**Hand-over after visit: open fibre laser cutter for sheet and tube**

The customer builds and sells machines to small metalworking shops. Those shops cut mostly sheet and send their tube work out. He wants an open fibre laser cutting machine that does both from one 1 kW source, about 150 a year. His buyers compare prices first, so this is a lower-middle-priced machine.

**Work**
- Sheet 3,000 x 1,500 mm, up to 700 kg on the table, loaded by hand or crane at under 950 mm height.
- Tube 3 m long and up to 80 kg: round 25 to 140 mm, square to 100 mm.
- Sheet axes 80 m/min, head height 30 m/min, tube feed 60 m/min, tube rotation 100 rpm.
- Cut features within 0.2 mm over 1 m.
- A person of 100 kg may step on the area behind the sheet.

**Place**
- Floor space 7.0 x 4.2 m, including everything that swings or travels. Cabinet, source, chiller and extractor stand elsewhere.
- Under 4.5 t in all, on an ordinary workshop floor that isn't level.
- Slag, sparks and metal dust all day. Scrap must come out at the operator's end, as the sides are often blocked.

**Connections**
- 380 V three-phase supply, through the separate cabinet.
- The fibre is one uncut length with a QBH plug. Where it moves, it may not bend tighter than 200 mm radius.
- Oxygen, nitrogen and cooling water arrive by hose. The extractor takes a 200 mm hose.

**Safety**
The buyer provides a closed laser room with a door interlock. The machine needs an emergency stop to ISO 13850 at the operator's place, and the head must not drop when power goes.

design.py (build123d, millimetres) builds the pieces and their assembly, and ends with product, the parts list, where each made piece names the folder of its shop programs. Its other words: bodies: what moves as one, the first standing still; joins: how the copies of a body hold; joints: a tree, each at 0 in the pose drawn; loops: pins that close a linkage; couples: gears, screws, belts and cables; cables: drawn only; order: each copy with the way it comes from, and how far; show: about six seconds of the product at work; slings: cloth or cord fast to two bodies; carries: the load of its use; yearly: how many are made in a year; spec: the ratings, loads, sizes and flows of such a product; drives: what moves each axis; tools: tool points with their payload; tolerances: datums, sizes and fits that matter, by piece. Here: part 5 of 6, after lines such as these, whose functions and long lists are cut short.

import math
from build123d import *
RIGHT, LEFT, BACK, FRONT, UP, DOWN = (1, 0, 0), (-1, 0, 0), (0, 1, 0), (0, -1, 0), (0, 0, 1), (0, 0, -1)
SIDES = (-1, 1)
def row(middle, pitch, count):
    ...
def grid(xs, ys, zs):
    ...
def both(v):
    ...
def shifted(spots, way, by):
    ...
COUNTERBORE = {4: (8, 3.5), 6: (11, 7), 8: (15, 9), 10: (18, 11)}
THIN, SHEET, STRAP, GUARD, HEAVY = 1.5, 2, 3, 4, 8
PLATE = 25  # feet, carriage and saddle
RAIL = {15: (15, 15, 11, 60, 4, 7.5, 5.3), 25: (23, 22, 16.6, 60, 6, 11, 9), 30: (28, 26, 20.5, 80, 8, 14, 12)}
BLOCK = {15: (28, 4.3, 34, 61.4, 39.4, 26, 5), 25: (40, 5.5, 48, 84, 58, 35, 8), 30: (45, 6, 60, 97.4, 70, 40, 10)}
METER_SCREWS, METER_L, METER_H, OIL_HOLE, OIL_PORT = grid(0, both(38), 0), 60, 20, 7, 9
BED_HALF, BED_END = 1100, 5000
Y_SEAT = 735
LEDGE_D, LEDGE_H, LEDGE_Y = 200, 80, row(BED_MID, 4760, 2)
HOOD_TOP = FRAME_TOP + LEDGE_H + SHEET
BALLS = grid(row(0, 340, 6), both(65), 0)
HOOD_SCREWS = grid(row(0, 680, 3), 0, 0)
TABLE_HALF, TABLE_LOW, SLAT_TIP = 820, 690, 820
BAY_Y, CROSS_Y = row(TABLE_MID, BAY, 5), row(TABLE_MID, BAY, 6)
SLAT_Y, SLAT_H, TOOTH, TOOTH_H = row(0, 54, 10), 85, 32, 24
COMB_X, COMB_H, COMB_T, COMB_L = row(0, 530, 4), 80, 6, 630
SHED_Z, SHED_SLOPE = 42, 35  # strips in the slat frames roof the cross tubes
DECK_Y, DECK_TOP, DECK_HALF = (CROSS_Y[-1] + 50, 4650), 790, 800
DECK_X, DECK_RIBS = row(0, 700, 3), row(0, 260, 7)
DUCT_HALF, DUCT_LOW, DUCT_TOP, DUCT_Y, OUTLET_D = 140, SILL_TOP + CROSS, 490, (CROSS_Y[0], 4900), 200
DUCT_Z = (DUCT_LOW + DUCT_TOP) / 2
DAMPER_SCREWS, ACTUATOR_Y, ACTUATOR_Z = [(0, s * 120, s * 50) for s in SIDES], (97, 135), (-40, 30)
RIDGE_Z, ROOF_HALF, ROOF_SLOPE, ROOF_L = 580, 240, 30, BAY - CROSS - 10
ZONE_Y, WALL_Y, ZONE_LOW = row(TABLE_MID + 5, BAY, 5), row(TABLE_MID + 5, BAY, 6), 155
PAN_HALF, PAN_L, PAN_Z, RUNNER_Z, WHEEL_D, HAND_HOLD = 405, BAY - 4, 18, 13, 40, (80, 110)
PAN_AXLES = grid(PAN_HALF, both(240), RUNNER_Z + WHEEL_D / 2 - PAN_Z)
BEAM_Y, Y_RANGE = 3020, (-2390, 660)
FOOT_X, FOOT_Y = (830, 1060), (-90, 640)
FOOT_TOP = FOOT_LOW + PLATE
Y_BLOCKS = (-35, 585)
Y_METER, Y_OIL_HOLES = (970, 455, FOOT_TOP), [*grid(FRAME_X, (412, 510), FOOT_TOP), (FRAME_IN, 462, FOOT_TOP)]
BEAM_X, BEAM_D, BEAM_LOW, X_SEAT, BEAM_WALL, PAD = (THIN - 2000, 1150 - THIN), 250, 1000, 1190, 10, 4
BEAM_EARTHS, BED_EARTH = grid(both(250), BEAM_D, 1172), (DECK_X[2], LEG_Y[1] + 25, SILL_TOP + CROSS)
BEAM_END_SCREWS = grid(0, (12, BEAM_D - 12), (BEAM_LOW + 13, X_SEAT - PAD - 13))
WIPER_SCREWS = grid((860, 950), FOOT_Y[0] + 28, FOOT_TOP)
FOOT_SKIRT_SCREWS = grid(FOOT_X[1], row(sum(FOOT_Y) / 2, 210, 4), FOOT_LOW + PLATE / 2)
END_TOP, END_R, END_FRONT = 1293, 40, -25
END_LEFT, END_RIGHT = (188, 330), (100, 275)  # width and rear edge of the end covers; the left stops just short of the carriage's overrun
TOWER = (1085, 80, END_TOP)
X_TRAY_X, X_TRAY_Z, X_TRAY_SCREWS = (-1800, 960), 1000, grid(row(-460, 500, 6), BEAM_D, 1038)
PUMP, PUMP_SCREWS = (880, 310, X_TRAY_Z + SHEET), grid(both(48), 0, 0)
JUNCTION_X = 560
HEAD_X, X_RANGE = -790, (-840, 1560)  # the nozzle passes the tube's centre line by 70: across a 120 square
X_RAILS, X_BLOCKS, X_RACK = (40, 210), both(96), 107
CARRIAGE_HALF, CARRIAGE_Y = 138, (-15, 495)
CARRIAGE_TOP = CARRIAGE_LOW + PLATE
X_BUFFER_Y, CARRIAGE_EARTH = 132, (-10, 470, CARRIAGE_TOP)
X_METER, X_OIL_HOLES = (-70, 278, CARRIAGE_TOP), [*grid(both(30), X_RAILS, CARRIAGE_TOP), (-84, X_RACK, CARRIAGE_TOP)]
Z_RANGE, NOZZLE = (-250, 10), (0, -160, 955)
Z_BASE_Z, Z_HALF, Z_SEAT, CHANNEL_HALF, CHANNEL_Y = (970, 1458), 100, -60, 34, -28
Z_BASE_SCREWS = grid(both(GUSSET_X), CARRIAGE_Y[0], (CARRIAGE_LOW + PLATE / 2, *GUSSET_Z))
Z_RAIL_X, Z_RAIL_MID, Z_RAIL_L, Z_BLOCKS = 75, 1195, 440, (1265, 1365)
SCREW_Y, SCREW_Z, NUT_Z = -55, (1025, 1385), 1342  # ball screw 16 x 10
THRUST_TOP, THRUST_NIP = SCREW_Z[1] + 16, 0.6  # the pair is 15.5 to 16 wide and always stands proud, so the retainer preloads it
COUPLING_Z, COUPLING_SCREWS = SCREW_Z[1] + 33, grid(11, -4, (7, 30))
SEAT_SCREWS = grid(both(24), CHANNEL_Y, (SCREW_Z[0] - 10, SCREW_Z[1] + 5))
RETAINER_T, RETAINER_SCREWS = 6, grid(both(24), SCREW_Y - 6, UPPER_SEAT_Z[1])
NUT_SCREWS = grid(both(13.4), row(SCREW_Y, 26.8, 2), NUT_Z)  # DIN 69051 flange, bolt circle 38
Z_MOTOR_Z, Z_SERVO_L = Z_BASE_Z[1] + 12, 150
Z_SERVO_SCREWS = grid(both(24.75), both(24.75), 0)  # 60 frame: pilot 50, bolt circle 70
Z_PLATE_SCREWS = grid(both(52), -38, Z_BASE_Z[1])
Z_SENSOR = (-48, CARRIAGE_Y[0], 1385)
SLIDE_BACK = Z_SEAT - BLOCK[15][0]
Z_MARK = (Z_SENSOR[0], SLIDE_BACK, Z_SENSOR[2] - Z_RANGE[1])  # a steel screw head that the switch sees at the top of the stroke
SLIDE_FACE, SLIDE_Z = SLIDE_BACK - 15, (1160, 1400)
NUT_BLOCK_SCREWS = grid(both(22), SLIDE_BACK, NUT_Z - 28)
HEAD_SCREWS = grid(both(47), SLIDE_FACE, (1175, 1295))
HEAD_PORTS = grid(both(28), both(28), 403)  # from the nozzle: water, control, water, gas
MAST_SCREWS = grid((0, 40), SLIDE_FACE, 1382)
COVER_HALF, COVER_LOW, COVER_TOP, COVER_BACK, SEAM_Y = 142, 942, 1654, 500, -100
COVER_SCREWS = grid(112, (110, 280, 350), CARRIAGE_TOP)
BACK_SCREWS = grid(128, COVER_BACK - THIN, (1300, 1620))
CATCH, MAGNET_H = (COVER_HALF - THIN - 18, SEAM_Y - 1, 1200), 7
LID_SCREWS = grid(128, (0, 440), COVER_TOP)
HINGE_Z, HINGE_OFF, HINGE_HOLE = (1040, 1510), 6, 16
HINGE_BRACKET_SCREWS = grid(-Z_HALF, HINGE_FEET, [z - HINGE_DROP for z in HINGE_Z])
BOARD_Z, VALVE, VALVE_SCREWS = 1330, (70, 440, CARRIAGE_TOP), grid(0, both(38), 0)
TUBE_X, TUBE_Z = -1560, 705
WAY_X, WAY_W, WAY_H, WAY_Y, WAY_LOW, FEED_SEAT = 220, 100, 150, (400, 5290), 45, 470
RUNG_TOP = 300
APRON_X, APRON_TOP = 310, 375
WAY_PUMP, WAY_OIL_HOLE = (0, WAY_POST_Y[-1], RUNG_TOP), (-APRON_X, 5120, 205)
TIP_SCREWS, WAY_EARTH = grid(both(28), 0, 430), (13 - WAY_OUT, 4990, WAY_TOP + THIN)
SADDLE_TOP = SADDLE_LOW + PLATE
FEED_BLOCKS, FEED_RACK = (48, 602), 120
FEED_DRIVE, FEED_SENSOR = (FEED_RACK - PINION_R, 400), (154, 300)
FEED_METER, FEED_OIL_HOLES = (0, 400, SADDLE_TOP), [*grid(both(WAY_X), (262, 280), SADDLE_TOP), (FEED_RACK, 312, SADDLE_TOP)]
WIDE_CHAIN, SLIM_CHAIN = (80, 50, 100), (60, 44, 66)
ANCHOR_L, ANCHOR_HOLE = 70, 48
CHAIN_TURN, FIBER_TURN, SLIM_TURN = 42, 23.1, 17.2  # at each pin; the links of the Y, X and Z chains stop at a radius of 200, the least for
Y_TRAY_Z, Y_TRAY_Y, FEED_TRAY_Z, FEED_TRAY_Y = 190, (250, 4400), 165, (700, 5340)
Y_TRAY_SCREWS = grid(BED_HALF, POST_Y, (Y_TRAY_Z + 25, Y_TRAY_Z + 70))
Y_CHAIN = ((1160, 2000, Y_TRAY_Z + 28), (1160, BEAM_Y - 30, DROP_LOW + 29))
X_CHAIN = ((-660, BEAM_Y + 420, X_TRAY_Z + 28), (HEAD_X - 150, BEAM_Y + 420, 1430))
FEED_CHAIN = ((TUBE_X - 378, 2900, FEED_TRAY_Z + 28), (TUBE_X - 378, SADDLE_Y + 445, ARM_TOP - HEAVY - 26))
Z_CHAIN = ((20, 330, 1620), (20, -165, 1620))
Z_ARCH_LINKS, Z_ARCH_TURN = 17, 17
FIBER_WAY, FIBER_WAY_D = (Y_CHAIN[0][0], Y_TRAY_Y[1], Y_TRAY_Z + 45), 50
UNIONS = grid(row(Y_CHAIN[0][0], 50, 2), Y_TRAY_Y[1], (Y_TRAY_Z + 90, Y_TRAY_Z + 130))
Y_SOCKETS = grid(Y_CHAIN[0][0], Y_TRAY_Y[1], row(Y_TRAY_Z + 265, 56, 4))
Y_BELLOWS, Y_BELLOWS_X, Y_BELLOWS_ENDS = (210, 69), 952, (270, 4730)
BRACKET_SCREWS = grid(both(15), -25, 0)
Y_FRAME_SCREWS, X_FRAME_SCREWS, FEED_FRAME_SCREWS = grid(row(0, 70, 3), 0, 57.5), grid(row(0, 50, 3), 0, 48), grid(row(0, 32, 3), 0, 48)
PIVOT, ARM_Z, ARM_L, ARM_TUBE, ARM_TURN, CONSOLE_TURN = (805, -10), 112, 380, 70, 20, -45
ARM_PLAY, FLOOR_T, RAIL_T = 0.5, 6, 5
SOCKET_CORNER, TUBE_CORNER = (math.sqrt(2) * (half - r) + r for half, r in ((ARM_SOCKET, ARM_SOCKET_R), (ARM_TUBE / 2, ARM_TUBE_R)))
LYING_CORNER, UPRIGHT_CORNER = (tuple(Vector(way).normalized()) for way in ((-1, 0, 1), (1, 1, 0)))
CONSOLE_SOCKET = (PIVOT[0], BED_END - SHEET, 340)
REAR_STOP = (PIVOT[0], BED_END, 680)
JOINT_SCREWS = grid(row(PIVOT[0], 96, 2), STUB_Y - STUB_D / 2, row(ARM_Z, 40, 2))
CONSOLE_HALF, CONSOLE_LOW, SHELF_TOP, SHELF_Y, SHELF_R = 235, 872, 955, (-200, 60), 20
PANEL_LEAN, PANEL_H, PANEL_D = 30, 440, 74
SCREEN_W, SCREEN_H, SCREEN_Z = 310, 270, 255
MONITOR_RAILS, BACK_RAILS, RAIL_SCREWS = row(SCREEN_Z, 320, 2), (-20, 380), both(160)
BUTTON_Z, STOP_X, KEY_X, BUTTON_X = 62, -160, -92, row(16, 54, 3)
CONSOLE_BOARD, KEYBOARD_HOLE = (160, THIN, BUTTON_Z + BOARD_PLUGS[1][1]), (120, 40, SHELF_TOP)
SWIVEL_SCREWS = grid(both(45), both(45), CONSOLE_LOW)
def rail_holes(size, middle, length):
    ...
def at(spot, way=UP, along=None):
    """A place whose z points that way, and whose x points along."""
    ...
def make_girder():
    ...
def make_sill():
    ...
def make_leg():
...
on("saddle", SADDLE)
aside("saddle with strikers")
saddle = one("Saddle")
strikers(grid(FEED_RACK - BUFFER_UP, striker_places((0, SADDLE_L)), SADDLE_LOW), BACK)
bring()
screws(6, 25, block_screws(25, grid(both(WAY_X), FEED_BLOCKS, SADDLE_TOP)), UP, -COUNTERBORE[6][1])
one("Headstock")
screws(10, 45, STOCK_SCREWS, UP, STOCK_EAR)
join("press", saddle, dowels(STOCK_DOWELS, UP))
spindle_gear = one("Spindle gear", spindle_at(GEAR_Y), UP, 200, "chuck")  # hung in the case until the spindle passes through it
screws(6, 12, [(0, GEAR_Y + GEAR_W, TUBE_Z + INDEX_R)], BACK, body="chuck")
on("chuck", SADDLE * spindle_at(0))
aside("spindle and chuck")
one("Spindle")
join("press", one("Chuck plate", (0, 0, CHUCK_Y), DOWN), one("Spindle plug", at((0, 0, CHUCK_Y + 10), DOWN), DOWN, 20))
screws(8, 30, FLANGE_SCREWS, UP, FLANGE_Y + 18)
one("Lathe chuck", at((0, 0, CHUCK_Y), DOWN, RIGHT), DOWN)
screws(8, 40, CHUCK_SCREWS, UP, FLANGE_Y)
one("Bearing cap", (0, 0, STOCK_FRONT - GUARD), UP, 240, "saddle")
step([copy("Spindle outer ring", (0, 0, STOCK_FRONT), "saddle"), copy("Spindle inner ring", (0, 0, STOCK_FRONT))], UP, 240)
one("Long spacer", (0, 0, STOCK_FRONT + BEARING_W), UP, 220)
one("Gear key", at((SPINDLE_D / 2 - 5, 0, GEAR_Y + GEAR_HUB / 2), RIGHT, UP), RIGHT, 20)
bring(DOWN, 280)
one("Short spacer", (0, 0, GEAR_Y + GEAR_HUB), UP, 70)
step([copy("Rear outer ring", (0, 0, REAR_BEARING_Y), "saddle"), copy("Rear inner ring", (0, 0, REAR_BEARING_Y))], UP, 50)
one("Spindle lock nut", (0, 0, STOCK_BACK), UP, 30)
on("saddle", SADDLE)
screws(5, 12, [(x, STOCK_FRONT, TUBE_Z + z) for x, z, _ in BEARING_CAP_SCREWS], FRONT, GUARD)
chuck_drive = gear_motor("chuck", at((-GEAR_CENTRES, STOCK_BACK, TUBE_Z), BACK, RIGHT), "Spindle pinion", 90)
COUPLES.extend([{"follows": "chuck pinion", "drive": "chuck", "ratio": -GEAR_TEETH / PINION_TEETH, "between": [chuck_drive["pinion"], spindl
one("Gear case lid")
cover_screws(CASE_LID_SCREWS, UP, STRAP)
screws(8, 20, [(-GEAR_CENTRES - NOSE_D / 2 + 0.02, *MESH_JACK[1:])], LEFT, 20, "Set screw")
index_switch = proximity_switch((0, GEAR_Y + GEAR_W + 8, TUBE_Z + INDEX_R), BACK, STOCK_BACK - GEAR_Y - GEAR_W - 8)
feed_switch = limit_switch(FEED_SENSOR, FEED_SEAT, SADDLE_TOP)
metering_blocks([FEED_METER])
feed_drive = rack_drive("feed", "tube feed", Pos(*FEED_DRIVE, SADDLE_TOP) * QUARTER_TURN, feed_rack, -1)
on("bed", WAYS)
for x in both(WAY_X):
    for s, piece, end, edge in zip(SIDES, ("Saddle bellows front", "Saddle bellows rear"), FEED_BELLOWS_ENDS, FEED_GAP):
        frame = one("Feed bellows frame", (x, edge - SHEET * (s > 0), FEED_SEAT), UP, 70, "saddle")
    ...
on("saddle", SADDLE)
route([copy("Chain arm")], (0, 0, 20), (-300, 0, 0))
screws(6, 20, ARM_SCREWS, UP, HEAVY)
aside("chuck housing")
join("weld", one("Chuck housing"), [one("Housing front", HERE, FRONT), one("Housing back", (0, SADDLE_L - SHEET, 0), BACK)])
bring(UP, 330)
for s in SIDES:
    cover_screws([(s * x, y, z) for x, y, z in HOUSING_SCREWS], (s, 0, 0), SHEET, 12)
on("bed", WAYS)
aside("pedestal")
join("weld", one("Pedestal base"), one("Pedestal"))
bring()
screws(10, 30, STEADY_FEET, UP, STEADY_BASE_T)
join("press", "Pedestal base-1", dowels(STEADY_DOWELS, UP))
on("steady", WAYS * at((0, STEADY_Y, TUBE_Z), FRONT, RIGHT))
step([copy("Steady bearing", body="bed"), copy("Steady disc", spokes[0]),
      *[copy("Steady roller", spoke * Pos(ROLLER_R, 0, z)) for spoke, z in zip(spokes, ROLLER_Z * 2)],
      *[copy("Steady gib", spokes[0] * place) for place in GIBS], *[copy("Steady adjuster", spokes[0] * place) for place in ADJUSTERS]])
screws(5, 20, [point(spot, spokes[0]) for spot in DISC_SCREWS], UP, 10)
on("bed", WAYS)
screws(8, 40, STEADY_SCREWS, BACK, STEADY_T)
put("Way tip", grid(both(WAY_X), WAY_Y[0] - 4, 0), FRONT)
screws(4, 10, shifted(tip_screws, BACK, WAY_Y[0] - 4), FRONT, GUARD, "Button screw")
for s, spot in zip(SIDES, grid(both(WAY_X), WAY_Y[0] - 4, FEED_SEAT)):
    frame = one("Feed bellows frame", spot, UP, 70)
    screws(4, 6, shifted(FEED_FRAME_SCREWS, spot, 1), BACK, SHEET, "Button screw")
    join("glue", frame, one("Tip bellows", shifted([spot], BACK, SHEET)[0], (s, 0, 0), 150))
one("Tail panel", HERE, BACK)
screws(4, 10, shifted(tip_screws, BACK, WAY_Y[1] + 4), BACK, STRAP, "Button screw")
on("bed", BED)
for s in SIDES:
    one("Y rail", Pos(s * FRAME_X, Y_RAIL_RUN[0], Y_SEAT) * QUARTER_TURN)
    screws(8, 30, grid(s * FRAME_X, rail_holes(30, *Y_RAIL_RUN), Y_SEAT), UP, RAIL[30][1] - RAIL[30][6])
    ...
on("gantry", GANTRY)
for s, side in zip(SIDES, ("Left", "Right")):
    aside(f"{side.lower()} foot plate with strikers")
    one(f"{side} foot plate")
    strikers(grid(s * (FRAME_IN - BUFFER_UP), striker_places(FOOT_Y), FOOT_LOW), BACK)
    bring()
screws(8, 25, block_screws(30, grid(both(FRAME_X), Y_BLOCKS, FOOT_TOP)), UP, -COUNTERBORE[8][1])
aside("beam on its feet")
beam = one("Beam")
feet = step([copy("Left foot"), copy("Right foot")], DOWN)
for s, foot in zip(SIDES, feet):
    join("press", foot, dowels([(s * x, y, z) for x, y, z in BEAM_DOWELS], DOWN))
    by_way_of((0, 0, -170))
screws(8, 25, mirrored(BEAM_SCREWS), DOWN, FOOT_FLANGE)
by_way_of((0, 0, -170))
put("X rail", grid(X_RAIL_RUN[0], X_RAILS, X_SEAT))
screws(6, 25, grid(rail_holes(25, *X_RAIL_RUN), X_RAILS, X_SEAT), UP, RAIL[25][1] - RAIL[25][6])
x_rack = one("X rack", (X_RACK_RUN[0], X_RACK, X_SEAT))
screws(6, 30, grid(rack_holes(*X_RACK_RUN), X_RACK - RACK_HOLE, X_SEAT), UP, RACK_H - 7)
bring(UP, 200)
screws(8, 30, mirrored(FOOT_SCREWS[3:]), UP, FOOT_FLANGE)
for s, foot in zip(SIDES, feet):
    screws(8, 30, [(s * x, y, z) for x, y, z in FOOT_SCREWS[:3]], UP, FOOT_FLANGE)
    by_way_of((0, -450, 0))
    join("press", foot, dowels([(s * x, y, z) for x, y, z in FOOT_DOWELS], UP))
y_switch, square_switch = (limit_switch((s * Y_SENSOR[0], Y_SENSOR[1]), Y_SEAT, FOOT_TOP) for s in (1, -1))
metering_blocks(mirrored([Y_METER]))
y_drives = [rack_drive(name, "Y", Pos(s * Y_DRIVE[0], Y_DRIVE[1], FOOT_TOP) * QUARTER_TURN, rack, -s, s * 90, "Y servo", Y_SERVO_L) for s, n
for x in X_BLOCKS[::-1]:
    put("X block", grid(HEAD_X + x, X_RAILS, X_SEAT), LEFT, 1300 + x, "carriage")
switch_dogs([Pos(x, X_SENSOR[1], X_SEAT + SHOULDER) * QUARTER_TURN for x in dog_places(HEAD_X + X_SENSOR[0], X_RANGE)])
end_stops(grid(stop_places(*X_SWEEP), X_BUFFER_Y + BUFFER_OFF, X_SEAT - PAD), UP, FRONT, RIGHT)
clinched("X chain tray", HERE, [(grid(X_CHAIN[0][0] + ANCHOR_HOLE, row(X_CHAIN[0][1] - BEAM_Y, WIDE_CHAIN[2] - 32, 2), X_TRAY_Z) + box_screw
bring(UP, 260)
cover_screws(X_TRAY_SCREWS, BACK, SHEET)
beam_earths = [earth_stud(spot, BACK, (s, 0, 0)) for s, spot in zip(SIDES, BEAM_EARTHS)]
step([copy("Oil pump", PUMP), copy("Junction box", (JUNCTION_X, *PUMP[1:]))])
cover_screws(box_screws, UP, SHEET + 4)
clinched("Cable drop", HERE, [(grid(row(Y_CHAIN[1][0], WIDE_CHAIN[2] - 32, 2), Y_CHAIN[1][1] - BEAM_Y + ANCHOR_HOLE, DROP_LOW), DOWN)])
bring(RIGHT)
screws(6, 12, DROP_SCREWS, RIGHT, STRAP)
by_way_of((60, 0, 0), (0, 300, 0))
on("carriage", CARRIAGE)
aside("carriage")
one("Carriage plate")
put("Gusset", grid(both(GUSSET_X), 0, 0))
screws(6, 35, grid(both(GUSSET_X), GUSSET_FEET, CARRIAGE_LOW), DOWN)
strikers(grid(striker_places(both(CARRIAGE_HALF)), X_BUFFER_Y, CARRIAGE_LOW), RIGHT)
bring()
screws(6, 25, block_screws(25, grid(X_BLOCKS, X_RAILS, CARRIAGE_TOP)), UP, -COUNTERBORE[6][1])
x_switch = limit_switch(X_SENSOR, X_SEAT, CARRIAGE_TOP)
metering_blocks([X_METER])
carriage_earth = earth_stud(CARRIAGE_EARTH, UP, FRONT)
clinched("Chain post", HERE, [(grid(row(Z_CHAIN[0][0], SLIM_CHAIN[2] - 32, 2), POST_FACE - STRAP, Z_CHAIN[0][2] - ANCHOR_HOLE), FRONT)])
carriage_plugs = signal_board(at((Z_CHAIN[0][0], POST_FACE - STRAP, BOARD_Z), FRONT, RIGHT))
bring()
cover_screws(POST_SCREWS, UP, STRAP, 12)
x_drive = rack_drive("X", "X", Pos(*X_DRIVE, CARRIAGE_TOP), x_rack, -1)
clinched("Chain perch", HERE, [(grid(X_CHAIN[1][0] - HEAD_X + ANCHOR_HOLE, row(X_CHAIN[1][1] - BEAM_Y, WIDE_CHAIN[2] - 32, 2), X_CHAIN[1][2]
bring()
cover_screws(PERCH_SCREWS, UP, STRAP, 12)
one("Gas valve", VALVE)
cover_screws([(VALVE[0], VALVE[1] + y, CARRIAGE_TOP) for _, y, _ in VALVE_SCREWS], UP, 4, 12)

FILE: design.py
screw_at = lambda z: (0, SCREW_Y, z)
aside("Z unit")
one("Z base")
put("Z rail", [at((x, Z_SEAT, Z_RAIL_MID), FRONT, UP) for x in both(Z_RAIL_X)], FRONT)
screws(4, 20, grid(both(Z_RAIL_X), Z_SEAT, rail_holes(15, Z_RAIL_MID, Z_RAIL_L)), FRONT, RAIL[15][1] - RAIL[15][6])
for z in Z_BLOCKS:
    put("Z block", [at((x, Z_SEAT, z), FRONT, UP) for x in both(Z_RAIL_X)], UP, 240, "head")
aside("ball screw in its seats")
ball_screw, ball_nut = step([copy("Ball screw", screw_at(0), "Z screw"), copy("Ball nut", screw_at(NUT_Z), "head")])

one("Nut block", HERE, DOWN, 350, "head")
screws(5, 20, NUT_SCREWS, UP, 10, body="head")
one("Upper bearing seat", HERE, UP, 70)
step([copy("Thrust outer ring", screw_at(SCREW_Z[1])), copy("Thrust inner ring", screw_at(SCREW_Z[1]), "Z screw")])
one("Screw lock nut", screw_at(THRUST_TOP), UP, 40, "Z screw")
one("Bearing retainer", (0, 0, THRUST_NIP))
screws(5, 20, RETAINER_SCREWS, UP, THRUST_NIP + RETAINER_T)
aside("lower seat")
lower_seat = one("Lower bearing seat")
tail_rings = step([copy("Tail outer ring", screw_at(SCREW_Z[0] - 8)), copy("Tail inner ring", screw_at(SCREW_Z[0] - 8), "Z screw")])
join("glue", lower_seat, one("Z buffer", screw_at(SCREW_Z[0])))
bring(DOWN, 50)
join("press", ball_screw, tail_rings[1])
bring(FRONT)
screws(6, 25, SEAT_SCREWS, BACK, CARRIAGE_Y[0] - CHANNEL_Y)
coupling = one("Coupling", screw_at(COUPLING_Z), UP, 60, "Z screw")
one("Z motor plate")
screws(6, 25, Z_PLATE_SCREWS, UP, Z_MOTOR_Z - Z_BASE_Z[1])
z_motor = step([copy("Z servo stator", Pos(screw_at(Z_MOTOR_Z)) * QUARTER_TURN), copy("Z servo rotor", screw_at(Z_MOTOR_Z), "Z screw")])
screws(5, 20, [(x, SCREW_Y + y, Z_MOTOR_Z) for x, y, _ in Z_SERVO_SCREWS], UP, 8)
screws(4, 12, shifted(COUPLING_SCREWS, screw_at(COUPLING_Z), 1), FRONT, body="Z screw")
join("clamp", coupling, [ball_screw, z_motor[1]])
z_switch = proximity_switch((Z_SENSOR[0], SLIDE_BACK + 8, Z_SENSOR[2]), BACK, CARRIAGE_Y[0] - SLIDE_BACK - 8)
bring(FRONT)
screws(8, 60, Z_BASE_SCREWS, FRONT, CARRIAGE_Y[0] - Z_SEAT)
COUPLES.append({"follows": "Z screw", "drive": "Z", "ratio": -360 / 10, "between": [ball_screw, ball_nut], "unit": True})
on("head", CARRIAGE)
aside("Z slide with its mark")
one("Z slide")
screws(6, 12, [Z_MARK], BACK)
bring(FRONT)
screws(4, 16, z_block_screws(), FRONT, -COUNTERBORE[4][1])
screws(6, 25, NUT_BLOCK_SCREWS, FRONT, SLIDE_BACK - SLIDE_FACE)
clinched("Chain mast", HERE, [(grid(row(Z_CHAIN[1][0], SLIM_CHAIN[2] - 32, 2), Z_CHAIN[1][1] + SLIM_CHAIN[1] / 2 + 1 + STRAP, Z_CHAIN[1][2] - ANCHOR_HOLE), BACK)])
bring(FRONT)
cover_screws(MAST_SCREWS, FRONT, STRAP, 12)
# From below: window, focus lens, collimator, window
step([*[copy(piece, NOZZLE) for piece in ("Cutting head", "Ceramic ring", "Nozzle")], *[copy("Lens", Pos(NOZZLE) * Pos(0, 0, z)) for z in (105, 150, 300, 360)]], FRONT)
screws(5, 20, HEAD_SCREWS, FRONT, 8)

# End covers of the beam, and the bellows of X and Y
on("gantry", GANTRY)
for s, side, end, edge, (_, back) in zip(SIDES, ("Left", "Right"), BEAM_X, X_GAP, (END_LEFT, END_RIGHT)):
    frame = one("X bellows frame", Pos(edge + SHEET * (s < 0), BEAM_D / 2, X_SEAT) * QUARTER_TURN, UP, 70, "carriage")
    screws(4, 10, [(edge, BEAM_D / 2 + u, X_SEAT + z) for u, _, z in X_FRAME_SCREWS], (s, 0, 0), 0, "Button screw", "carriage")
    hang_bellows(f"Carriage bellows {side.lower()}", Pos(max(end, edge), BEAM_D / 2, X_SEAT) * QUARTER_TURN, f"{side} end cover-1", frame, ("gantry", "carriage"))
    aside(f"{side.lower()} end cover")
    join("weld", one(f"{side} end cover", (end, 0, 0)), put(f"{side} end panel", grid(end, (END_FRONT, back - THIN), 0), DOWN, 320))
    if s > 0:
        step([copy("Signal tower", TOWER), *[copy(f"{colour} tier", Pos(TOWER) * Pos(0, 0, 215 + 49 * k)) for k, colour in enumerate(("Green", "Amber", "Red"))]])
        one("Panel nut", at(shifted([TOWER], DOWN, THIN)[0], DOWN), DOWN, 25)
    bring((s, 0, 0), 240)
    cover_screws(shifted(BEAM_END_SCREWS, RIGHT, end), (s, 0, 0), THIN, 12)
on("bed", BED)
for side in SIDES:
    x = side * Y_BELLOWS_X
    for s, piece, end, edge in zip(SIDES, ("Gantry bellows front", "Gantry bellows rear"), Y_BELLOWS_ENDS, Y_GAP):
        frame, = route([copy("Y bellows frame", Pos(x, edge - (s + side) * SHEET / 2, Y_SEAT) * facing(side), "gantry")], (0, s * 200, 0), (0, 0, 200))
        screws(4, 10, [(x + u, edge, Y_SEAT + z) for u, _, z in Y_FRAME_SCREWS], (0, s, 0), 0, "Button screw", "gantry")
        bracket = one("Y bellows bracket", Pos(x, end, Y_SEAT) * facing(-s))
        cover_screws([(x + u, end - s * v, Y_SEAT) for u, v, _ in BRACKET_SCREWS], UP, STRAP)
        hang_bellows(piece, (x, min(end, edge), Y_SEAT), bracket, frame, ("bed", "gantry"))
on("gantry", GANTRY)
put("Spark guard", [Pos(0, 0, FOOT_TOP + GUARD / 2) * turned_over(s, 0) for s in SIDES])
cover_screws(mirrored(WIPER_SCREWS), UP, GUARD, 12)
for s in SIDES:
    one("Foot skirt", (s * (FOOT_X[1] + SHEET / 2), 0, 0), BACK, 760)
    cover_screws([(s * x, y, z) for x, y, z in FOOT_SKIRT_SCREWS], (s, 0, 0), SHEET, 12)

# Hoods and table
on("bed", BED)
aside("scrap pans")
for k, y in enumerate(ZONE_Y[::-1], 1):
    aside(f"scrap pan {k}")
    pan = one("Scrap pan", (0, y, PAN_Z))
    if y != ZONE_Y[-1]:
        join("weld", pan, one("Pan hook", (0, y + PAN_L / 2, PAN_Z + HAND_HOLD[0]), BACK))
    if y == ZONE_Y[0]:
        join("weld", pan, one("Pan handle", (0, y - PAN_L / 2, PAN_Z), FRONT))
    for s, runner in zip(SIDES, ("Pan runner-1", "Pan runner-2")):
        out, axles = (s, 0, 0), [(s * x, y + v, PAN_Z + z) for x, v, z in PAN_AXLES]
        join("rests", put("Pan wheel", [at(spot, out) for spot in axles], out, 20), runner)
        put("Wheel nut", [at(spot, against(out), BACK) for spot in shifted(axles, out, -THIN)], against(out), 20)
    bench["steps"].pop()
    route([f"@scrap pan {k}"], (0, 0, 10), (0, -60, 0))
bring(FRONT, WALL_Y[-1] + 100)
for k, y in enumerate(BAY_Y, 1):
    aside(f"duct roof {k}")
    gables = put("Roof gable", grid(0, row(y, ROOF_L - 100, 2), 0))
    join("weld", one("Duct roof", (0, y, 0)), gables)
    bring(UP, 400)
    join("rests", gables, ducts[k - 1])
aside("front hood")
join("weld", one("Front hood"), [one("Brow", HERE, FRONT), one("Fascia", HERE, FRONT, 120)])
bring(FRONT, 450)
one("Ledge plate", (0, LEDGE_Y[0], HOOD_TOP))
put("Ball transfer", [(x, LEDGE_Y[0] + y, HOOD_TOP + THIN) for x, y, _ in BALLS])
aside("rear hood")
join("weld", one("Rear hood"), one("Rear panel", HERE, BACK))
socket(shifted([CONSOLE_SOCKET], BACK, SHEET)[0])
one("Stop button", at(REAR_STOP, BACK, RIGHT), BACK)
one("Panel nut", at(shifted([REAR_STOP], FRONT, SHEET)[0], FRONT), FRONT, 80)
bring(BACK, 480)
cover_screws([(x, LEDGE_Y[1], HOOD_TOP) for x, _, _ in HOOD_SCREWS], UP, 0)
aside("rear deck")
join("weld", deck := one("Rear deck"), put("Deck rib", grid(DECK_RIBS, sum(DECK_Y) / 2, DECK_TOP), DOWN, 110))
bring(UP, 130)
cover_screws(grid(DECK_X, (DECK_Y[0] - 25, DECK_Y[1] + 25), TABLE_LOW), UP, SHEET)
slats = []
for k, y in enumerate(BAY_Y):
    aside(f"slat frame {k + 1}")
    combs = put("Comb bar", grid(COMB_X, y, TABLE_LOW))
    for s in SIDES:
        join("weld", combs, one("Slag strip", Pos(0, y, TABLE_LOW) * facing(s) * Pos(0, -COMB_L / 2, SHED_Z) * Rot(-SHED_SLOPE, 0, 0), DOWN))
    bars = put("Table bar", grid(0, row(y, COMB_L + 8, 2), TABLE_LOW), UP, 100)
    join("weld", combs, bars)
    bring(UP, 150)
    pair("rests", bars, top_tubes[k:])
    slats += put("Slat", grid(0, [y + v for v in SLAT_Y], SLAT_TIP), UP, 100)
    join("rests", slats[-len(SLAT_Y):], combs)
y_tray = clinched("Y chain tray", HERE, [(grid(row(Y_CHAIN[0][0], WIDE_CHAIN[2] - 32, 2), Y_CHAIN[0][1] + ANCHOR_HOLE, Y_TRAY_Z), DOWN)])
join("weld", y_tray, bulkhead := one("Bulkhead", HERE, BACK))
for spot in Y_SOCKETS:
    socket(spot)
put("Hose union", [at(spot, BACK) for spot in UNIONS], BACK, 30)
put("Switch nut", [at(spot, FRONT) for spot in shifted(UNIONS, FRONT, SHEET)], FRONT)
join("snap", one("Fiber grommet", at(FIBER_WAY, BACK), BACK, 10), bulkhead)
bring(RIGHT)
screws(6, 12, Y_TRAY_SCREWS, RIGHT, SHEET, "Button screw")


# Energy chains. A chain's shape is the turn at each pin, in the plane of its first heading and the side that it bends to.
def chain_pins(turns, pitch):
    pins, angle = [(0, 0)], 0
    for turn in turns:
        angle += math.radians(turn)
        pins.append((pins[-1][0] + pitch * math.cos(angle), pins[-1][1] + pitch * math.sin(angle)))
    return pins


def reaching(shape, guess, pitch, end):
    """The turns of shape(a, b) whose last pin lies at end."""
    a, b = guess
    for _ in range(30):
        (u, v), (ua, va), (ub, vb) = (chain_pins(shape(*k), pitch)[-1] for k in ((a, b), (a + 1e-4, b), (a, b + 1e-4)))
        det = ((ua - u) * (vb - v) - (ub - u) * (va - v)) / 1e-4
        a, b = a + ((end[0] - u) * (vb - v) - (end[1] - v) * (ub - u)) / det, b + ((end[1] - v) * (ua - u) - (end[0] - u) * (va - v)) / det
    return shape(a, b)


def rolling(links, bend):
    """A run that lies in its tray, a bend over so many pins, and a free run back."""
    shape = lambda start, angle: [angle / bend * max(0, min(1, k + 1 - start, start + bend - k)) for k in range(links)]
    return lambda pitch, end: reaching(shape, ((links - bend + 1 + end[0] / pitch) / 2, 180), pitch, end)


def arched(pitch, end):
    """An upright run, the main bend, a leaning run, and a short bend that turns it plumb. The arch sinks half as far as the head."""
    sunk = end[0] / pitch / 2
    bent = lambda k, start, angle: Z_ARCH_TURN * max(0, min(k + 1, start + angle / Z_ARCH_TURN) - max(k, start))
    shape = lambda start, angle: [bent(k, start, angle) + bent(k, Z_ARCH_LINKS + 0.8 + sunk - (180 - angle) / Z_ARCH_TURN, 180 - angle) for k in range(Z_ARCH_LINKS)]
    return reaching(shape, (3.5 + sunk, 155), pitch, end)


CHAINS = {}


def energy_chain(axis, kind, size, ends, bodies, ahead, side, floors, shape, moves, stop=CHAIN_TURN):
    """Lays a chain between the pins of its end links. Gives the points of the cables' way through it."""
    start, end, ahead, side = (Vector(v) for v in (*ends, ahead, side))
    turns_at = lambda value: shape(size[0], [(end + Vector(moves) * value - start).dot(v) for v in (ahead, side)])
    turns = turns_at(0)
    pins = [start + ahead * u + side * v for u, v in chain_pins(turns, size[0])]
    across, parent, way = ahead.cross(side), bodies[0], [(bodies[0], start - ahead * ANCHOR_L, ahead)]
    names = [copy(f"{kind} end link", at(pin, against(floor), -ahead), body) for pin, floor, body in zip((start, end), floors, bodies)]
    for k, (pin, after, turn) in enumerate(zip(pins, pins[1:], turns)):
        body, along = f"{axis} chain {k + 1}", (after - pin).normalized()
        names.append(copy(f"{kind} {('outer', 'inner')[k % 2]} link", at(pin, across.cross(along), along), body))
        swing = (-14, stop) if k else (-0.5, CHAIN_TURN)
        hinge(body, parent, pin, across, range=[limit - turn for limit in swing], limp=True)
        way.append((body, (pin + after) / 2, along))
        parent = body
    LOOPS.append({"between": [parent, bodies[1]], "at": tuple(end), "axis": tuple(across)})
    ORDER.append({"put": names, "in_place": "threaded"})  # the links are snapped together and the chain is laid in
    for pin, floor, body in zip((start, end), floors, bodies):
        spots = [tuple(pin - ahead * ANCHOR_HOLE + across * v + Vector(floor) * (size[1] / 2 - 3)) for v in both(size[2] / 2 - 16)]
        screws(5, 10, spots, against(floor), 0, "Button screw", body)
    CHAINS[axis] = lambda value: {f"{axis} chain {k + 1}": round(b - a, 4) for k, (a, b) in enumerate(zip(turns, turns_at(value))) if k not in (0, len(turns) - 2)}
    return [*way[::2], (bodies[1], end - ahead * ANCHOR_L, -ahead)]


on("bed", BED)
y_way = energy_chain("Y", "Wide", WIDE_CHAIN, Y_CHAIN, ("bed", "gantry"), FRONT, UP, (DOWN, DOWN), rolling(31, 8.2), BACK, FIBER_TURN)
x_way = energy_chain("X", "Wide", WIDE_CHAIN, X_CHAIN, ("gantry", "carriage"), LEFT, UP, (DOWN, DOWN), rolling(25, 7.85), RIGHT, FIBER_TURN)
feed_way = energy_chain("tube feed", "Tight", WIDE_CHAIN, FEED_CHAIN, ("bed", "saddle"), FRONT, UP, (DOWN, UP), rolling(37, 4.5), BACK)
z_way = energy_chain("Z", "Slim", SLIM_CHAIN, [point(p, CARRIAGE) for p in Z_CHAIN], ("carriage", "head"), UP, FRONT, (FRONT, BACK), arched, UP, SLIM_TURN)

# Z cover: sides, back, lid and door each come off with the chains in place
on("carriage", CARRIAGE)
put("Hinge bracket", grid(0, 0, HINGE_Z), LEFT)
cover_screws(HINGE_BRACKET_SCREWS, LEFT, GUARD, 12)
for s, piece in zip(SIDES, ("Left cover side", "Right cover side")):
    nuts = [([(s * x, y, z) for x, y, z in shifted(spots, way, THIN)], way) for spots, way in ((LID_SCREWS, DOWN), (BACK_SCREWS, FRONT))]
    panel = clinched(piece, HERE, nuts)
    if s > 0:
        tab = shifted([CATCH], BACK, MAGNET_H)
        join("weld", panel, one("Catch tab", tab[0], LEFT))
        one("Door magnet", at(tab[0], FRONT), FRONT, 20)
        screws(4, 8, tab, FRONT, 3.5, "Button screw")
        bring(RIGHT)
    else:
        bench["steps"].pop()
        route(["@left cover side with nuts"], (0, 0, 2), (-50, 0, 0))
cover_screws(mirrored(COVER_SCREWS), UP, THIN)
one("Cover back", HERE, BACK)
cover_screws(mirrored(BACK_SCREWS), BACK, THIN)
one("Cover lid", HERE, BACK, 600)
cover_screws(mirrored(LID_SCREWS), UP, THIN)
on("door", CARRIAGE)
aside("door")
cheeks = [one("Left door cheek"), one("Right door cheek", HERE, RIGHT)]
join("weld", cheeks[0], cheeks[1])
pair("weld", cheeks, put("Door gore", grid(both(COVER_HALF - 1.5 * THIN), 0, 0), FRONT, 150))
join("weld", cheeks, one("Door face", HERE, FRONT))
join("weld", cheeks[1], one("Catch tab", shifted([CATCH], FRONT, 5)[0], BACK))
join("press", cheeks[0], put("Clinch nut", [at(spot, RIGHT) for spot in hinge_screws(THIN - COVER_HALF, -1)], RIGHT, 8))
bring(FRONT, 200)
for z in HINGE_Z:
    knuckle = (-COVER_HALF - HINGE_OFF, SEAM_Y, z)
    leaves = step([copy("Fixed leaf", knuckle, "carriage"), copy("Door leaf", knuckle)], LEFT)
for s, body in zip(SIDES, ("door", "carriage")):
    screws(5, 10, hinge_screws(-COVER_HALF, s), LEFT, 4, "Button screw", body)
hinge("door", "carriage", knuckle, DOWN, range=[0, 129], holds_by=leaves)  # the hinges hold it open; the magnet holds it shut

# Console on its arm
on("bed", BED)
wall_joint = step([copy("Wall bracket", (*PIVOT, ARM_Z)), copy("Wall knuckle", ARM, "console arm")], FRONT, 200)
screws(8, 20, JOINT_SCREWS, FRONT, 10)
on("console arm", ARM)
hinge("console arm", "bed", (0, 0, 0), UP, range=[-70, 35], holds_by=wall_joint)
one("Arm tube", (0, -ARM_L / 2, 0), FRONT)
one("Arm elbow", (0, -ARM_L, 0), FRONT)
POST_TOP = CONSOLE_LOW - ARM_Z
one("Arm post", (0, -ARM_L, (POST_TOP - 30) / 2))
swivel = step([copy("Swivel socket", (0, -ARM_L, POST_TOP)), copy("Swivel flange", Pos(0, -ARM_L, POST_TOP) * Rot(0, 0, CONSOLE_TURN - ARM_TURN), "console")])
for spots, corner in ((grid(0, (-90, 90 - ARM_L), 0), LYING_CORNER), (grid(0, -ARM_L, (90, POST_TOP - 110)), UPRIGHT_CORNER)):
    screws(8, 10, spots, corner, TUBE_CORNER + 10, "Set screw")
on("console", CONSOLE)
hinge("console", "console arm", (0, 0, CONSOLE_LOW - 25), UP, range=[-150, 150], holds_by=swivel)  # the coupling's stop saves the leads
aside("console case")
console_floor, shelf_band, shelf = one("Console floor"), one("Shelf band", HERE, UP, 100), one("Keyboard shelf")
join("weld", shelf_band, [console_floor, shelf])
on("console", PANEL)
console_ends = put("Console end", grid(both(CONSOLE_HALF - THIN / 2), 0, 0))
join("weld", console_ends, [console_floor, shelf_band, one("Console face", HERE, FRONT, 100)])
join("weld", console_ends, put("Console rail", grid(0, THIN, MONITOR_RAILS), BACK, 100) + put("Console rail", grid(0, PANEL_D - RAIL_T, BACK_RAILS), BACK))
join("weld", "Console face-1", one("Board plate", at(CONSOLE_BOARD, BACK, RIGHT), BACK, 100))
on("console", CONSOLE)
bring()
for s, diagonal in zip(SIDES, (SWIVEL_SCREWS[::3], SWIVEL_SCREWS[1:3])):
    cover_screws(diagonal, DOWN, 5, 12)
    by_way_of((400, s * 400, 0))
join("snap", one("Grommet", KEYBOARD_HOLE, UP, 10), shelf)
join("rests", step([copy("Keyboard", (-60, -95, SHELF_TOP)), copy("Mouse", Pos(150, -90, SHELF_TOP) * Rot(0, 0, 20))]), shelf)
on("console", PANEL)
route([copy("Monitor", (0, THIN, SCREEN_Z))], (0, 25, 0), (0, 0, -70), (0, 90, 0))
screws(4, 6, grid(RAIL_SCREWS, THIN + RAIL_T, MONITOR_RAILS), BACK, 2, "Button screw")
console_plugs = signal_board(at(CONSOLE_BOARD, BACK, RIGHT) * Pos(0, 0, FLOOR_T))

for piece, xs in (("Stop button", [STOP_X]), ("Key switch", [KEY_X]), ("Push button", BUTTON_X)):
    put(piece, [at((x, 0, BUTTON_Z), FRONT, RIGHT) for x in xs], FRONT)
    put("Panel nut", [at((x, THIN, BUTTON_Z), BACK, RIGHT) for x in xs], BACK, 80)
one("Console back", HERE, BACK)
screws(4, 10, grid(RAIL_SCREWS, PANEL_D, BACK_RAILS), BACK, THIN, "Button screw")
pendant = step([copy(piece, at((205, 0, 145), FRONT, RIGHT)) for piece in ("Pendant magnet", "Pendant", "Pendant keys")], FRONT)
join("magnet", pendant[0], "Console face-1")


# ---------------------------------------------------------------- cables and hoses

# Each lead is tied to the chains' end links and along the trays; the ties aren't drawn
CABLES, LANE = [], 10
POWER, ENCODER, SIGNALS, LEAD = (8, "#e07820 plastic"), (6, "#2f8f4a plastic"), (6, "grey plastic"), (4, "black rubber")
FIBER, GAS, WATER, OIL, EARTH = (9, "#e8c820 plastic"), (8, "black plastic"), (6, "#2868c8 plastic"), (4, "white plastic"), (6, "#b8c820 plastic")
ARMOURED, BONDING = (4, "stainless steel"), (6, "white plastic")


def spot_on(body, datum, spot, way):
    return [(body, Vector(point(spot, datum)), Vector(heading(way, datum)))]


def rounded(body, corners, radius):
    """Where a cable enters and leaves each bend of a line of corners, and its end."""
    way = []
    for a, b, c in zip(corners, corners[1:], corners[2:]):
        before, after = (b - a).normalized(), (c - b).normalized()
        reach = radius * math.tan(math.radians(before.get_angle(after)) / 2)
        way += [(body, b - before * reach, before), (body, b + after * reach, after)]
    return [*way, (body, corners[-1], (corners[-1] - corners[-2]).normalized())]


def onward(way, corners, radius):
    """Carries a way on over the body on the bench. None in a corner keeps the last coordinate."""
    spots = [tuple((bench["datum"].inverse() * Pos(way[-1][1])).position)]
    for corner in corners:
        spots.append(tuple(last if v is None else v for v, last in zip(corner, spots[-1])))
    return way + rounded(bench["body"], [Vector(point(spot)) for spot in spots], radius)


def start(spot, way):
    return spot_on(bench["body"], bench["datum"], spot, way)


def lane(way, across, u, v=0):
    """One place in a bundle that doesn't twist: u lanes across."""
    across, last, out = Vector(across), way[0][2], []
    for body, spot, along in way:
        across, last = across - (last + along) * (across.dot(along) / (1 + last.dot(along))), along
        out.append((body, spot + (across * u + along.cross(across) * v) * LANE, along))
    return out


def lay(kind, way, *corners):
    way = onward(way, corners, 3.3 * kind[0]) if corners else way
    way = [b for a, b in zip([None, *way], way) if a is None or (b[1] - a[1]).length > 2]
    CABLES.append({"d": kind[0], "finish": kind[1], "through": [[body, point(spot, BED), heading(along, BED)] for body, spot, along in way]})


def to(x=None, y=None, z=None):
    return x, y, z


def local(place):
    return (bench["datum"].inverse() * place).position


def trunk(port, u, v, upper):
    """From a port of the bulkhead through the Y chain, and in two wide bends up to the beam's tray and on."""
    return spot_on("bed", BED, port, FRONT) + lane(y_run, RIGHT, u, v) + lane(rise, Vector(1, 1, 0).normalized(), u, v) + lane(upper, BACK, u, v)


def contacts(spot):
    """Four places for leads, side by side behind a socket."""
    return grid(row(spot[0], 12, 4), spot[1] - 14, spot[2])


def meter_inlet(meter):
    return meter[0], meter[1] + METER_L / 2, meter[2] + 14


def oil_lines(meter, routes):
    x, y, z = meter
    for outlet, corners in zip(row(y, 9, len(routes)), routes):
        lay(OIL, start((x, outlet, z + METER_H), UP), to(z=z + METER_H + 18), *corners)


def to_block(hole, size, x, y):
    """Down through the plate and into the port in the end cap of the block at x, y."""
    port = Vector(x, y, hole[2]) + (Vector(hole) - Vector(x, y, hole[2])).normalized() * (BLOCK[size][3] / 2 - 0.5)
    return [to(*hole[:2]), to(z=hole[2] - PLATE - OIL_PORT), to(port.X, port.Y)]


def to_rack(hole):
    """Ends under the plate, and drips on the rack's teeth beside the pinion."""
    return [to(*hole[:2]), to(z=hole[2] - PLATE)]


# The trunk has three layers of seven lanes; the first layer ends on the gantry
on("bed", BED)
signal_ports, encoder_ports, y_power_ports, power_ports = map(contacts, Y_SOCKETS)
water_ports, gas_ports = (shifted(UNIONS[k::2], FRONT, 24) for k in range(2))
y_run = start((Y_CHAIN[0][0], Y_TRAY_Y[1] - 500, Y_CHAIN[0][2]), FRONT) + y_way
on("gantry", GANTRY)
TRAY_Y, TRAY_FLOOR, RISE_R = X_CHAIN[0][1] - BEAM_Y, X_TRAY_Z + SHEET, (X_CHAIN[0][2] - Y_CHAIN[1][2]) / 2
y_run += start((Y_CHAIN[1][0], TRAY_Y - RISE_R, Y_CHAIN[1][2]), BACK)
rise = start((Y_CHAIN[1][0], TRAY_Y, Y_CHAIN[1][2] + RISE_R), UP)
tray = start((Y_CHAIN[1][0] - RISE_R, TRAY_Y, X_CHAIN[0][2]), LEFT)
for k, (s, drive) in enumerate(zip(SIDES, y_drives)):
    for kind, port, plug, u, x in zip((POWER, ENCODER), (y_power_ports[k + 1], encoder_ports[k + 2]), map(local, drive["plugs"]), (2 * k + 1, 2 * k), (s * 750, s * 730)):
        lay(kind, trunk(port, u, -1, tray), to(x=x + 190), to(x=x + 70, z=plug.Z + 15), to(x=x), to(y=plug.Y, z=plug.Z), to(x=plug.X))
lay(SIGNALS, trunk(signal_ports[0], -2, -1, tray), to(x=JUNCTION_X + 120), to(JUNCTION_X + 70, z=TRAY_FLOOR + 70), to(x=JUNCTION_X), to(y=PUMP[1]), to(z=TRAY_FLOOR + 30))
lay(EARTH, trunk(y_power_ports[0], -3, -1, onward(tray, [to(x=JUNCTION_X - 80)], 0)) + beam_earths[1])
for s, switch in zip(SIDES, map(local, (square_switch, y_switch))):
    lay(LEAD, start(switch, UP), to(z=870), to(y=420), to(x=s * 690), to(y=300 - s * 8), to(z=TRAY_FLOOR + 15), to(x=JUNCTION_X + s * 38))
    meter, front, rear, drip = ((s * x, y, z) for x, y, z in (Y_METER, *Y_OIL_HOLES))
    lay(OIL, start((PUMP[0] - 38, 328 + s * 5, TRAY_FLOOR + 50), LEFT), to(x=s * 715), to(z=885), to(y=445), to(x=meter[0]), to(y=meter[1] + 60), to(z=meter_inlet(meter)[2]), meter_inlet(meter))
    oil_lines(meter, [to_block(front, 30, front[0], Y_BLOCKS[0]), to_rack(drip), to_block(rear, 30, rear[0], Y_BLOCKS[1])])
carriage_oil = onward(start((PUMP[0] - 38, 343, TRAY_FLOOR + 50), LEFT), [to(x=0)], 0)
lay(LEAD, start((JUNCTION_X + 38, PUMP[1], TRAY_FLOOR + 15), RIGHT), to(x=PUMP[0] - 38))
lay(LEAD, start((*TOWER[:2], END_TOP - 16), DOWN), to(z=END_TOP - 32), to(y=262), to(z=TRAY_FLOOR + 70), to(x=JUNCTION_X + 22), to(y=295), to(z=TRAY_FLOOR + 30))

# Two layers go on through the X chain, with the carriage's earth and oil line; fiber, water, gas and the head's lead climb the Z chain
x_run = tray + x_way
on("carriage", CARRIAGE)
round_post = onward(x_run, [to(x=108), to(y=320)], 55)
trunk_plug, *device_plugs = map(local, carriage_plugs)
lay(SIGNALS, trunk(signal_ports[1], -2, 0, round_post), to(y=240), to(z=trunk_plug.Z), to(x=trunk_plug.X), to(y=trunk_plug.Y))
for kind, ports, plug, u, below_top in zip((POWER, ENCODER), (power_ports[1:], encoder_ports), map(local, x_drive["plugs"]), (-1, 0), (45, 15)):
    lay(kind, trunk(ports[0], u, 0, round_post), to(y=295), to(y=200, z=plug.Z), to(y=plug.Y), to(x=plug.X))
    lay(kind, trunk(ports[1], u + 2, 0, round_post), to(y=50), to(z=Z_MOTOR_Z + Z_SERVO_L - below_top), to(x=0), to(y=SCREW_Y + 48))
lay(LEAD, start(local(z_switch), BACK), to(y=60), to(x=-80), to(y=215), to(x=device_plugs[0].X), to(z=device_plugs[0].Z), to(y=trunk_plug.Y))
lay(LEAD, start(local(x_switch), UP), to(z=device_plugs[1].Z), to(y=225), to(x=device_plugs[1].X), to(y=trunk_plug.Y))
for plug, y, x in zip(device_plugs[2:], (250, 262), (90, 83)):
    lay(LEAD, start(plug, FRONT), to(y=y), to(x=x), to(y=VALVE[1] - 30))
VALVE_TOP = CARRIAGE_TOP + 80
for port, u, turn, x in zip(gas_ports, (2, 3), (10, -40), (VALVE[0] - 4, VALVE[0] - 18)):  # oxygen, nitrogen or air
    lay(GAS, trunk(port, u, 1, x_run), to(x=turn), to(x, VALVE[1] + 22), to(z=VALVE_TOP))
lay(SIGNALS, trunk(signal_ports[3], 3, 0, x_run), to(x=10), to(z=VALVE_TOP - 30), to(x=VALVE[0] - 25))  # set value and pressure switch
lay(EARTH, [(body, spot, -way) for body, spot, way in beam_earths[0]] + lane(x_way, BACK, -3, -1), to(x=CARRIAGE_EARTH[0]), to(z=CARRIAGE_TOP + 3.5), tuple(local(Pos(carriage_earth[0][1]))))
lay(OIL, carriage_oil + lane(x_way, BACK, -2, -1), to(x=-40), to(y=345), to(x=X_METER[0]), to(z=meter_inlet(X_METER)[2]), meter_inlet(X_METER))
past_drive = [to(-62, 110), to(-30, 78)]
oil_lines(X_METER, [*(past_drive * (hole[1] < X_RACK) + to_block(hole, 25, X_BLOCKS[hole[0] > 0], hole[1]) for hole in X_OIL_HOLES[:4]), to_rack(X_OIL_HOLES[4])])
gas = onward(start((VALVE[0] + 12, VALVE[1] + 20, VALVE_TOP), UP), [to(z=1420)], 0)
# The fiber sweeps from the X chain's last pin to the Z chain's first in one bend
fiber = trunk(FIBER_WAY, -3, 1, x_run[:-1] + spot_on("carriage", BED, X_CHAIN[1], RIGHT)) + start(Z_CHAIN[0], UP) + z_way[1:]
on("head", CARRIAGE * Pos(NOZZLE))
lay(FIBER, fiber + start((0, 0, 475), DOWN))
supplies = [*(trunk(port, u, 1, x_run) for port, u in ((water_ports[0], 0), (signal_ports[2], -1), (water_ports[1], 1))), gas]
for kind, way, (u, v), port in zip((WATER, SIGNALS, WATER, GAS), supplies, ((-1, 1), (-1, -1), (1, 1), (1, -1)), HEAD_PORTS):
    lay(kind, onward(way + lane(z_way, RIGHT, u, v), [to(z=545)], 0) + start((*port[:2], 445), DOWN) + start(port, DOWN))

# Tube bed: from the feed socket through the feed chain, and under the chain arm into the housing
on("bed", BED)
bundle = start((FEED_CHAIN[0][0], FEED_TRAY_Y[1] - 14, FEED_TRAY_Z + 36), FRONT)
bundle += [spot for y in (FEED_TRAY_Y[1] - 200, FEED_CHAIN[0][1] + 250) for spot in start((FEED_CHAIN[0][0], y, FEED_TRAY_Z + 8), FRONT)] + feed_way
on("saddle", SADDLE)
bundle = onward(bundle, [to(y=572), to(x=-320)], 55) + start((-260, 572, SADDLE_TOP + 18), RIGHT) + start((-140, 572, SADDLE_TOP + 18), RIGHT)
leads = [lane(bundle, RIGHT, u) for u in row(0, -0.8, 6)]
for kind, way, plug, x in zip((POWER, ENCODER), leads[1::-1], map(local, chuck_drive["plugs"]), (-50, -65)):
    lay(kind, way, to(x=x), to(y=plug.Y), to(x=plug.X), to(z=plug.Z))
lay(LEAD, leads[2], to(x=0), to(z=local(index_switch).Z), to(y=local(index_switch).Y))
for kind, way, plug in zip((POWER, ENCODER), leads[3:], map(local, feed_drive["plugs"])):
    lay(kind, way, to(x=plug.X), to(z=plug.Z), to(y=plug.Y))
lay(LEAD, leads[5], to(x=FEED_SENSOR[0]), to(z=600), to(y=FEED_SENSOR[1]), to(z=local(feed_switch).Z))
ahead_of_drive = lambda hole: [to(math.copysign(12, hole[0]), hole[1])]
oil_lines(FEED_METER, [*(ahead_of_drive(hole) + to_block(hole, 25, hole[0], y) for hole, y in zip(FEED_OIL_HOLES, FEED_BLOCKS * 2)),
                       ahead_of_drive(FEED_OIL_HOLES[4]) + to_rack(FEED_OIL_HOLES[4])])
on("bed", WAYS)
feed_oil = onward(start((0, WAY_PUMP[1] - 38, RUNG_TOP + 50), FRONT), [to(y=WAY_OIL_HOLE[1]), to(z=WAY_OIL_HOLE[2] - 2.5), to(x=-APRON_X - 40), to(y=WAY_OIL_HOLE[1] - 60)], 15)
lay(LEAD, start((FEED_CHAIN[0][0] - TUBE_X + 20, FEED_TRAY_Y[1] - 14, WAY_OIL_HOLE[2] + 2.5), FRONT), to(y=WAY_OIL_HOLE[1]), to(x=-20), to(z=RUNG_TOP + 15), to(y=WAY_PUMP[1] - 38))
on("saddle", SADDLE)
lay(OIL, feed_oil + lane(bundle, RIGHT, 2.8)[2:], to(x=-115), to(x=-85, z=SADDLE_TOP + 33), to(x=0), to(y=500), to(y=465, z=meter_inlet(FEED_METER)[2]), meter_inlet(FEED_METER))
on("bed", WAYS)
lay(BONDING, start((FEED_CHAIN[0][0] - TUBE_X - 22, FEED_TRAY_Y[1] - 14, FEED_TRAY_Z + 47), FRONT) + start((-APRON_X - 105, WAY_Y[1] - 60, 290), (0, -0.28, 0.96))
    + start((-APRON_X - 45, WAY_EARTH[1] + 50, 455), (0.6, -0.8, 0)) + way_earth)

# Rear socket: the dampers' leads lie along the duct under its roofs, the console's under the right hopper
on("bed", BED)

rear = start(shifted([CONSOLE_SOCKET], FRONT, 12)[0], FRONT)
for k, y in enumerate(BAY_Y):
    lay(ARMOURED, lane(rear, RIGHT, k - 2, -1), to(y=4750 - 8 * k), to(x=DUCT_HALF + 15 + 4.5 * k), to(z=DUCT_LOW + 3), to(y=y + sum(ACTUATOR_Y) / 2), to(z=DUCT_Z + ACTUATOR_Z[0]))
lay(EARTH, onward(lane(rear, RIGHT, 0, 1), [to(y=BED_EARTH[1]), to(z=BED_EARTH[2] + 3.5), to(x=BED_EARTH[0] + 50)], 20) + bed_earth)
lay(LEAD, lane(rear, RIGHT, 2, 1), to(y=BED_END - 70), to(x=REAR_STOP[0], z=REAR_STOP[2]), to(y=BED_END - 38))
bundle = onward(rear, [to(y=4650), to(y=4400, z=DUCT_LOW + 4), to(y=PIVOT[1]), to(z=ARM_Z + 50)], 60)
on("console arm", ARM)
bundle = onward(bundle + start((0, 0, 24), DOWN) + start((0, -24, 0), FRONT), [to(y=-ARM_L), to(z=POST_TOP - 150)], 60)
on("console", CONSOLE)
stop, link, signals = (lane(bundle + start((0, 0, CONSOLE_LOW), UP), RIGHT, u) for u in row(0, 0.6, 3))
signals = onward(signals, [to(z=SHELF_TOP - 45), to(x=CONSOLE_BOARD[0]), to(y=80)], 20)
stop = onward(stop, [to(z=SHELF_TOP - 28), to(y=105)], 20)
link = onward(link, [to(z=SHELF_TOP - 18), to(y=50)], 20)
keys = onward(start((60, -33, SHELF_TOP + 6), BACK) + start((110, 15, SHELF_TOP + 20), (0.6, 0.8, 0)) + start(KEYBOARD_HOLE, DOWN), [to(z=SHELF_TOP - 25), to(y=70)], 14)
on("console", PANEL)
for kind, way, x in ((SIGNALS, link, -11), (LEAD, keys, 120)):
    lay(kind, way + start((x, 23, 105), UP) + start((x, 23, SCREEN_Z - 110), UP))
trunk_plug, *device_plugs = map(local, console_plugs)
lay(SIGNALS, signals + start((trunk_plug.X, 55, 4), UP), to(z=trunk_plug.Z), to(y=trunk_plug.Y))
lay(LEAD, stop + start((local(Pos(stop[-1][1])).X, 66, 42), UP), to(z=BUTTON_Z), to(x=STOP_X), to(y=38))
for plug, x, y in zip(device_plugs, [*BUTTON_X[::-1], KEY_X], row(59, 4.5, 4)):
    lay(LEAD, start(plug, BACK), to(y=y), to(x=x), to(y=38))

# ---------------------------------------------------------------- the machine at work

SHOW, pose = [], {"Y": 0, "X": 0, "Z": 0, "tube feed": 0, "chuck": 0, "steady": 0}
STRIDE = {"Y": 200, "X": 200, "Z": 135, "tube feed": 55}


def go(seconds, target):
    start = dict(pose)
    count = max([1, *(math.ceil(abs(v - start[k]) / STRIDE[k]) for k, v in target.items() if k in CHAINS)])
    for n in range(1, count + 1):
        move = {k: start[k] + (v - start[k]) * n / count for k, v in target.items()}
        pose.update(move)
        for axis in (k for k in target if k in CHAINS):
            move.update(CHAINS[axis](pose[axis]))
        SHOW.append({"move": move, "seconds": seconds / count, "steady": True})


ON_SHEET, ON_TUBE = SLAT_TIP + 4 - NOZZLE[2], TUBE_Z + 21 - NOZZLE[2]
go(1.2, {"Y": -1200, "X": 400, "tube feed": -330})
go(0.3, {"Z": ON_SHEET})
for degrees in range(60, 361, 60):
    go(0.2, {"X": 260 + 140 * math.cos(math.radians(degrees)), "Y": -1200 - 140 * math.sin(math.radians(degrees))})
go(0.3, {"Z": 0})
go(1.2, {"Y": Y_RANGE[0], "X": TUBE_X - HEAD_X, "tube feed": -660})
go(0.5, {"Z": ON_TUBE})
go(1.2, {"chuck": 360, "steady": 360})
go(0.5, {"Z": 0, "tube feed": -770})


def copies(piece, shape):
    return [place * shape for place in PLACES[piece]]


if __name__ == "__main__":
    assembly = Compound(children=[
        *copies("Saddle bellows front", make_saddle_bellows_front()),  # Saddle bellows front
        *copies("Saddle bellows rear", make_saddle_bellows_rear()),  # Saddle bellows rear
        *copies("Carriage bellows left", make_carriage_bellows_left()),  # Carriage bellows left
        *copies("Carriage bellows right", make_carriage_bellows_right()),  # Carriage bellows right
        *copies("Gantry bellows front", make_gantry_bellows_front()),  # Gantry bellows front
        *copies("Gantry bellows rear", make_gantry_bellows_rear()),  # Gantry bellows rear
        *copies("Sill", make_sill()),  # Sill
        *copies("Leg", make_leg()),  # Leg
        *copies("Post", make_post()),  # Post
        *copies("Jack lug", make_jack_lug()),  # Jack lug
        *copies("Fascia bearer", make_fascia_bearer()),  # Fascia bearer
        *copies("Console stub", make_console_stub()),  # Console stub
        *copies("Panel boss", make_panel_boss()),  # Panel boss
        *copies("Cross tube", make_cross_tube()),  # Cross tube
        *copies("Pan runner", make_pan_runner()),  # Pan runner
        *copies("Girder", make_girder()),  # Girder
        *copies("Left rail seat", make_left_rail_seat()),  # Left rail seat
        *copies("Y datum strip", make_y_datum_strip()),  # Y datum strip
        *copies("Feed datum strip", make_feed_datum_strip()),  # Feed datum strip
        *copies("Right rail seat", make_right_rail_seat()),  # Right rail seat
        *copies("Ledge tube", make_ledge_tube()),  # Ledge tube
        *copies("Duct floor", make_duct_floor()),  # Duct floor
        *copies("Fume duct", make_fume_duct()),  # Fume duct
        *copies("Duct tail", make_duct_tail()),  # Duct tail
        *copies("Clinch nut", make_clinch_nut()),  # Clinch nut
        *copies("Duct front", make_duct_front()),  # Duct front
        *copies("Duct back", make_duct_back()),  # Duct back
        *copies("Fume outlet", make_fume_outlet()),  # Fume outlet
        *copies("Hopper side", make_hopper_side()),  # Hopper side
        *copies("Zone wall", make_zone_wall()),  # Zone wall
        *copies("Jack foot", make_jack_foot()),  # Jack foot
        *copies("Jack nut", make_jack_nut()),  # Jack nut
        *copies("Zone damper", make_zone_damper()),  # Zone damper
        *copies("Earth lug", make_earth_lug()),  # Earth lug
        *copies("Left skirt", make_left_skirt()),  # Left skirt
        *copies("Right skirt", make_right_skirt()),  # Right skirt
        *copies("Side strip", make_side_strip()),  # Side strip
        *copies("Bed tie", make_bed_tie()),  # Bed tie
        *copies("Tie washer", make_tie_washer()),  # Tie washer
        *copies("Way sill", make_way_sill()),  # Way sill
        *copies("Way post", make_way_post()),  # Way post
        *copies("Way rung", make_way_rung()),  # Way rung
        *copies("Way girder", make_way_girder()),  # Way girder
        *copies("Outer way seat", make_outer_way_seat()),  # Outer way seat
        *copies("Pedestal foot", make_pedestal_foot()),  # Pedestal foot
        *copies("Way cap", make_way_cap()),  # Way cap
        *copies("Inner way seat", make_inner_way_seat()),  # Inner way seat
        *copies("Way band", make_way_band()),  # Way band
        *copies("Way filler", make_way_filler()),  # Way filler
        *copies("Outer apron", make_outer_apron()),  # Outer apron
        *copies("Feed chain tray", make_feed_chain_tray()),  # Feed chain tray
        *copies("Inner apron", make_inner_apron()),  # Inner apron
        *copies("Chute", make_chute()),  # Chute
        *copies("Base socket", make_base_socket()),  # Base socket
        *copies("Feed rail", make_feed_rail()),  # Feed rail
        *copies("Feed block", make_feed_block()),  # Feed block
        *copies("Feed rack", make_feed_rack()),  # Feed rack
        *copies("Switch dog", make_switch_dog()),  # Switch dog
        *copies("End stop", make_end_stop()),  # End stop
        *copies("Buffer", make_buffer()),  # Buffer
        *copies("Y buffer", make_y_buffer()),  # Y buffer
        *copies("Saddle", make_saddle()),  # Saddle
        *copies("Headstock", make_headstock()),  # Headstock
        *copies("Spindle outer ring", make_spindle_outer_ring()),  # Spindle outer ring
        *copies("Rear inner ring", make_rear_inner_ring()),  # Rear inner ring
        *copies("Rear outer ring", make_rear_outer_ring()),  # Rear outer ring
        *copies("Spindle inner ring", make_spindle_inner_ring()),  # Spindle inner ring
        *copies("Spindle", make_spindle()),  # Spindle
        *copies("Chuck plate", make_chuck_plate()),  # Chuck plate
        *copies("Lathe chuck", make_lathe_chuck()),  # Lathe chuck
        *copies("Long spacer", make_long_spacer()),  # Long spacer
        *copies("Gear key", make_gear_key()),  # Gear key
        *copies("Spindle gear", make_spindle_gear()),  # Spindle gear
        *copies("Short spacer", make_short_spacer()),  # Short spacer
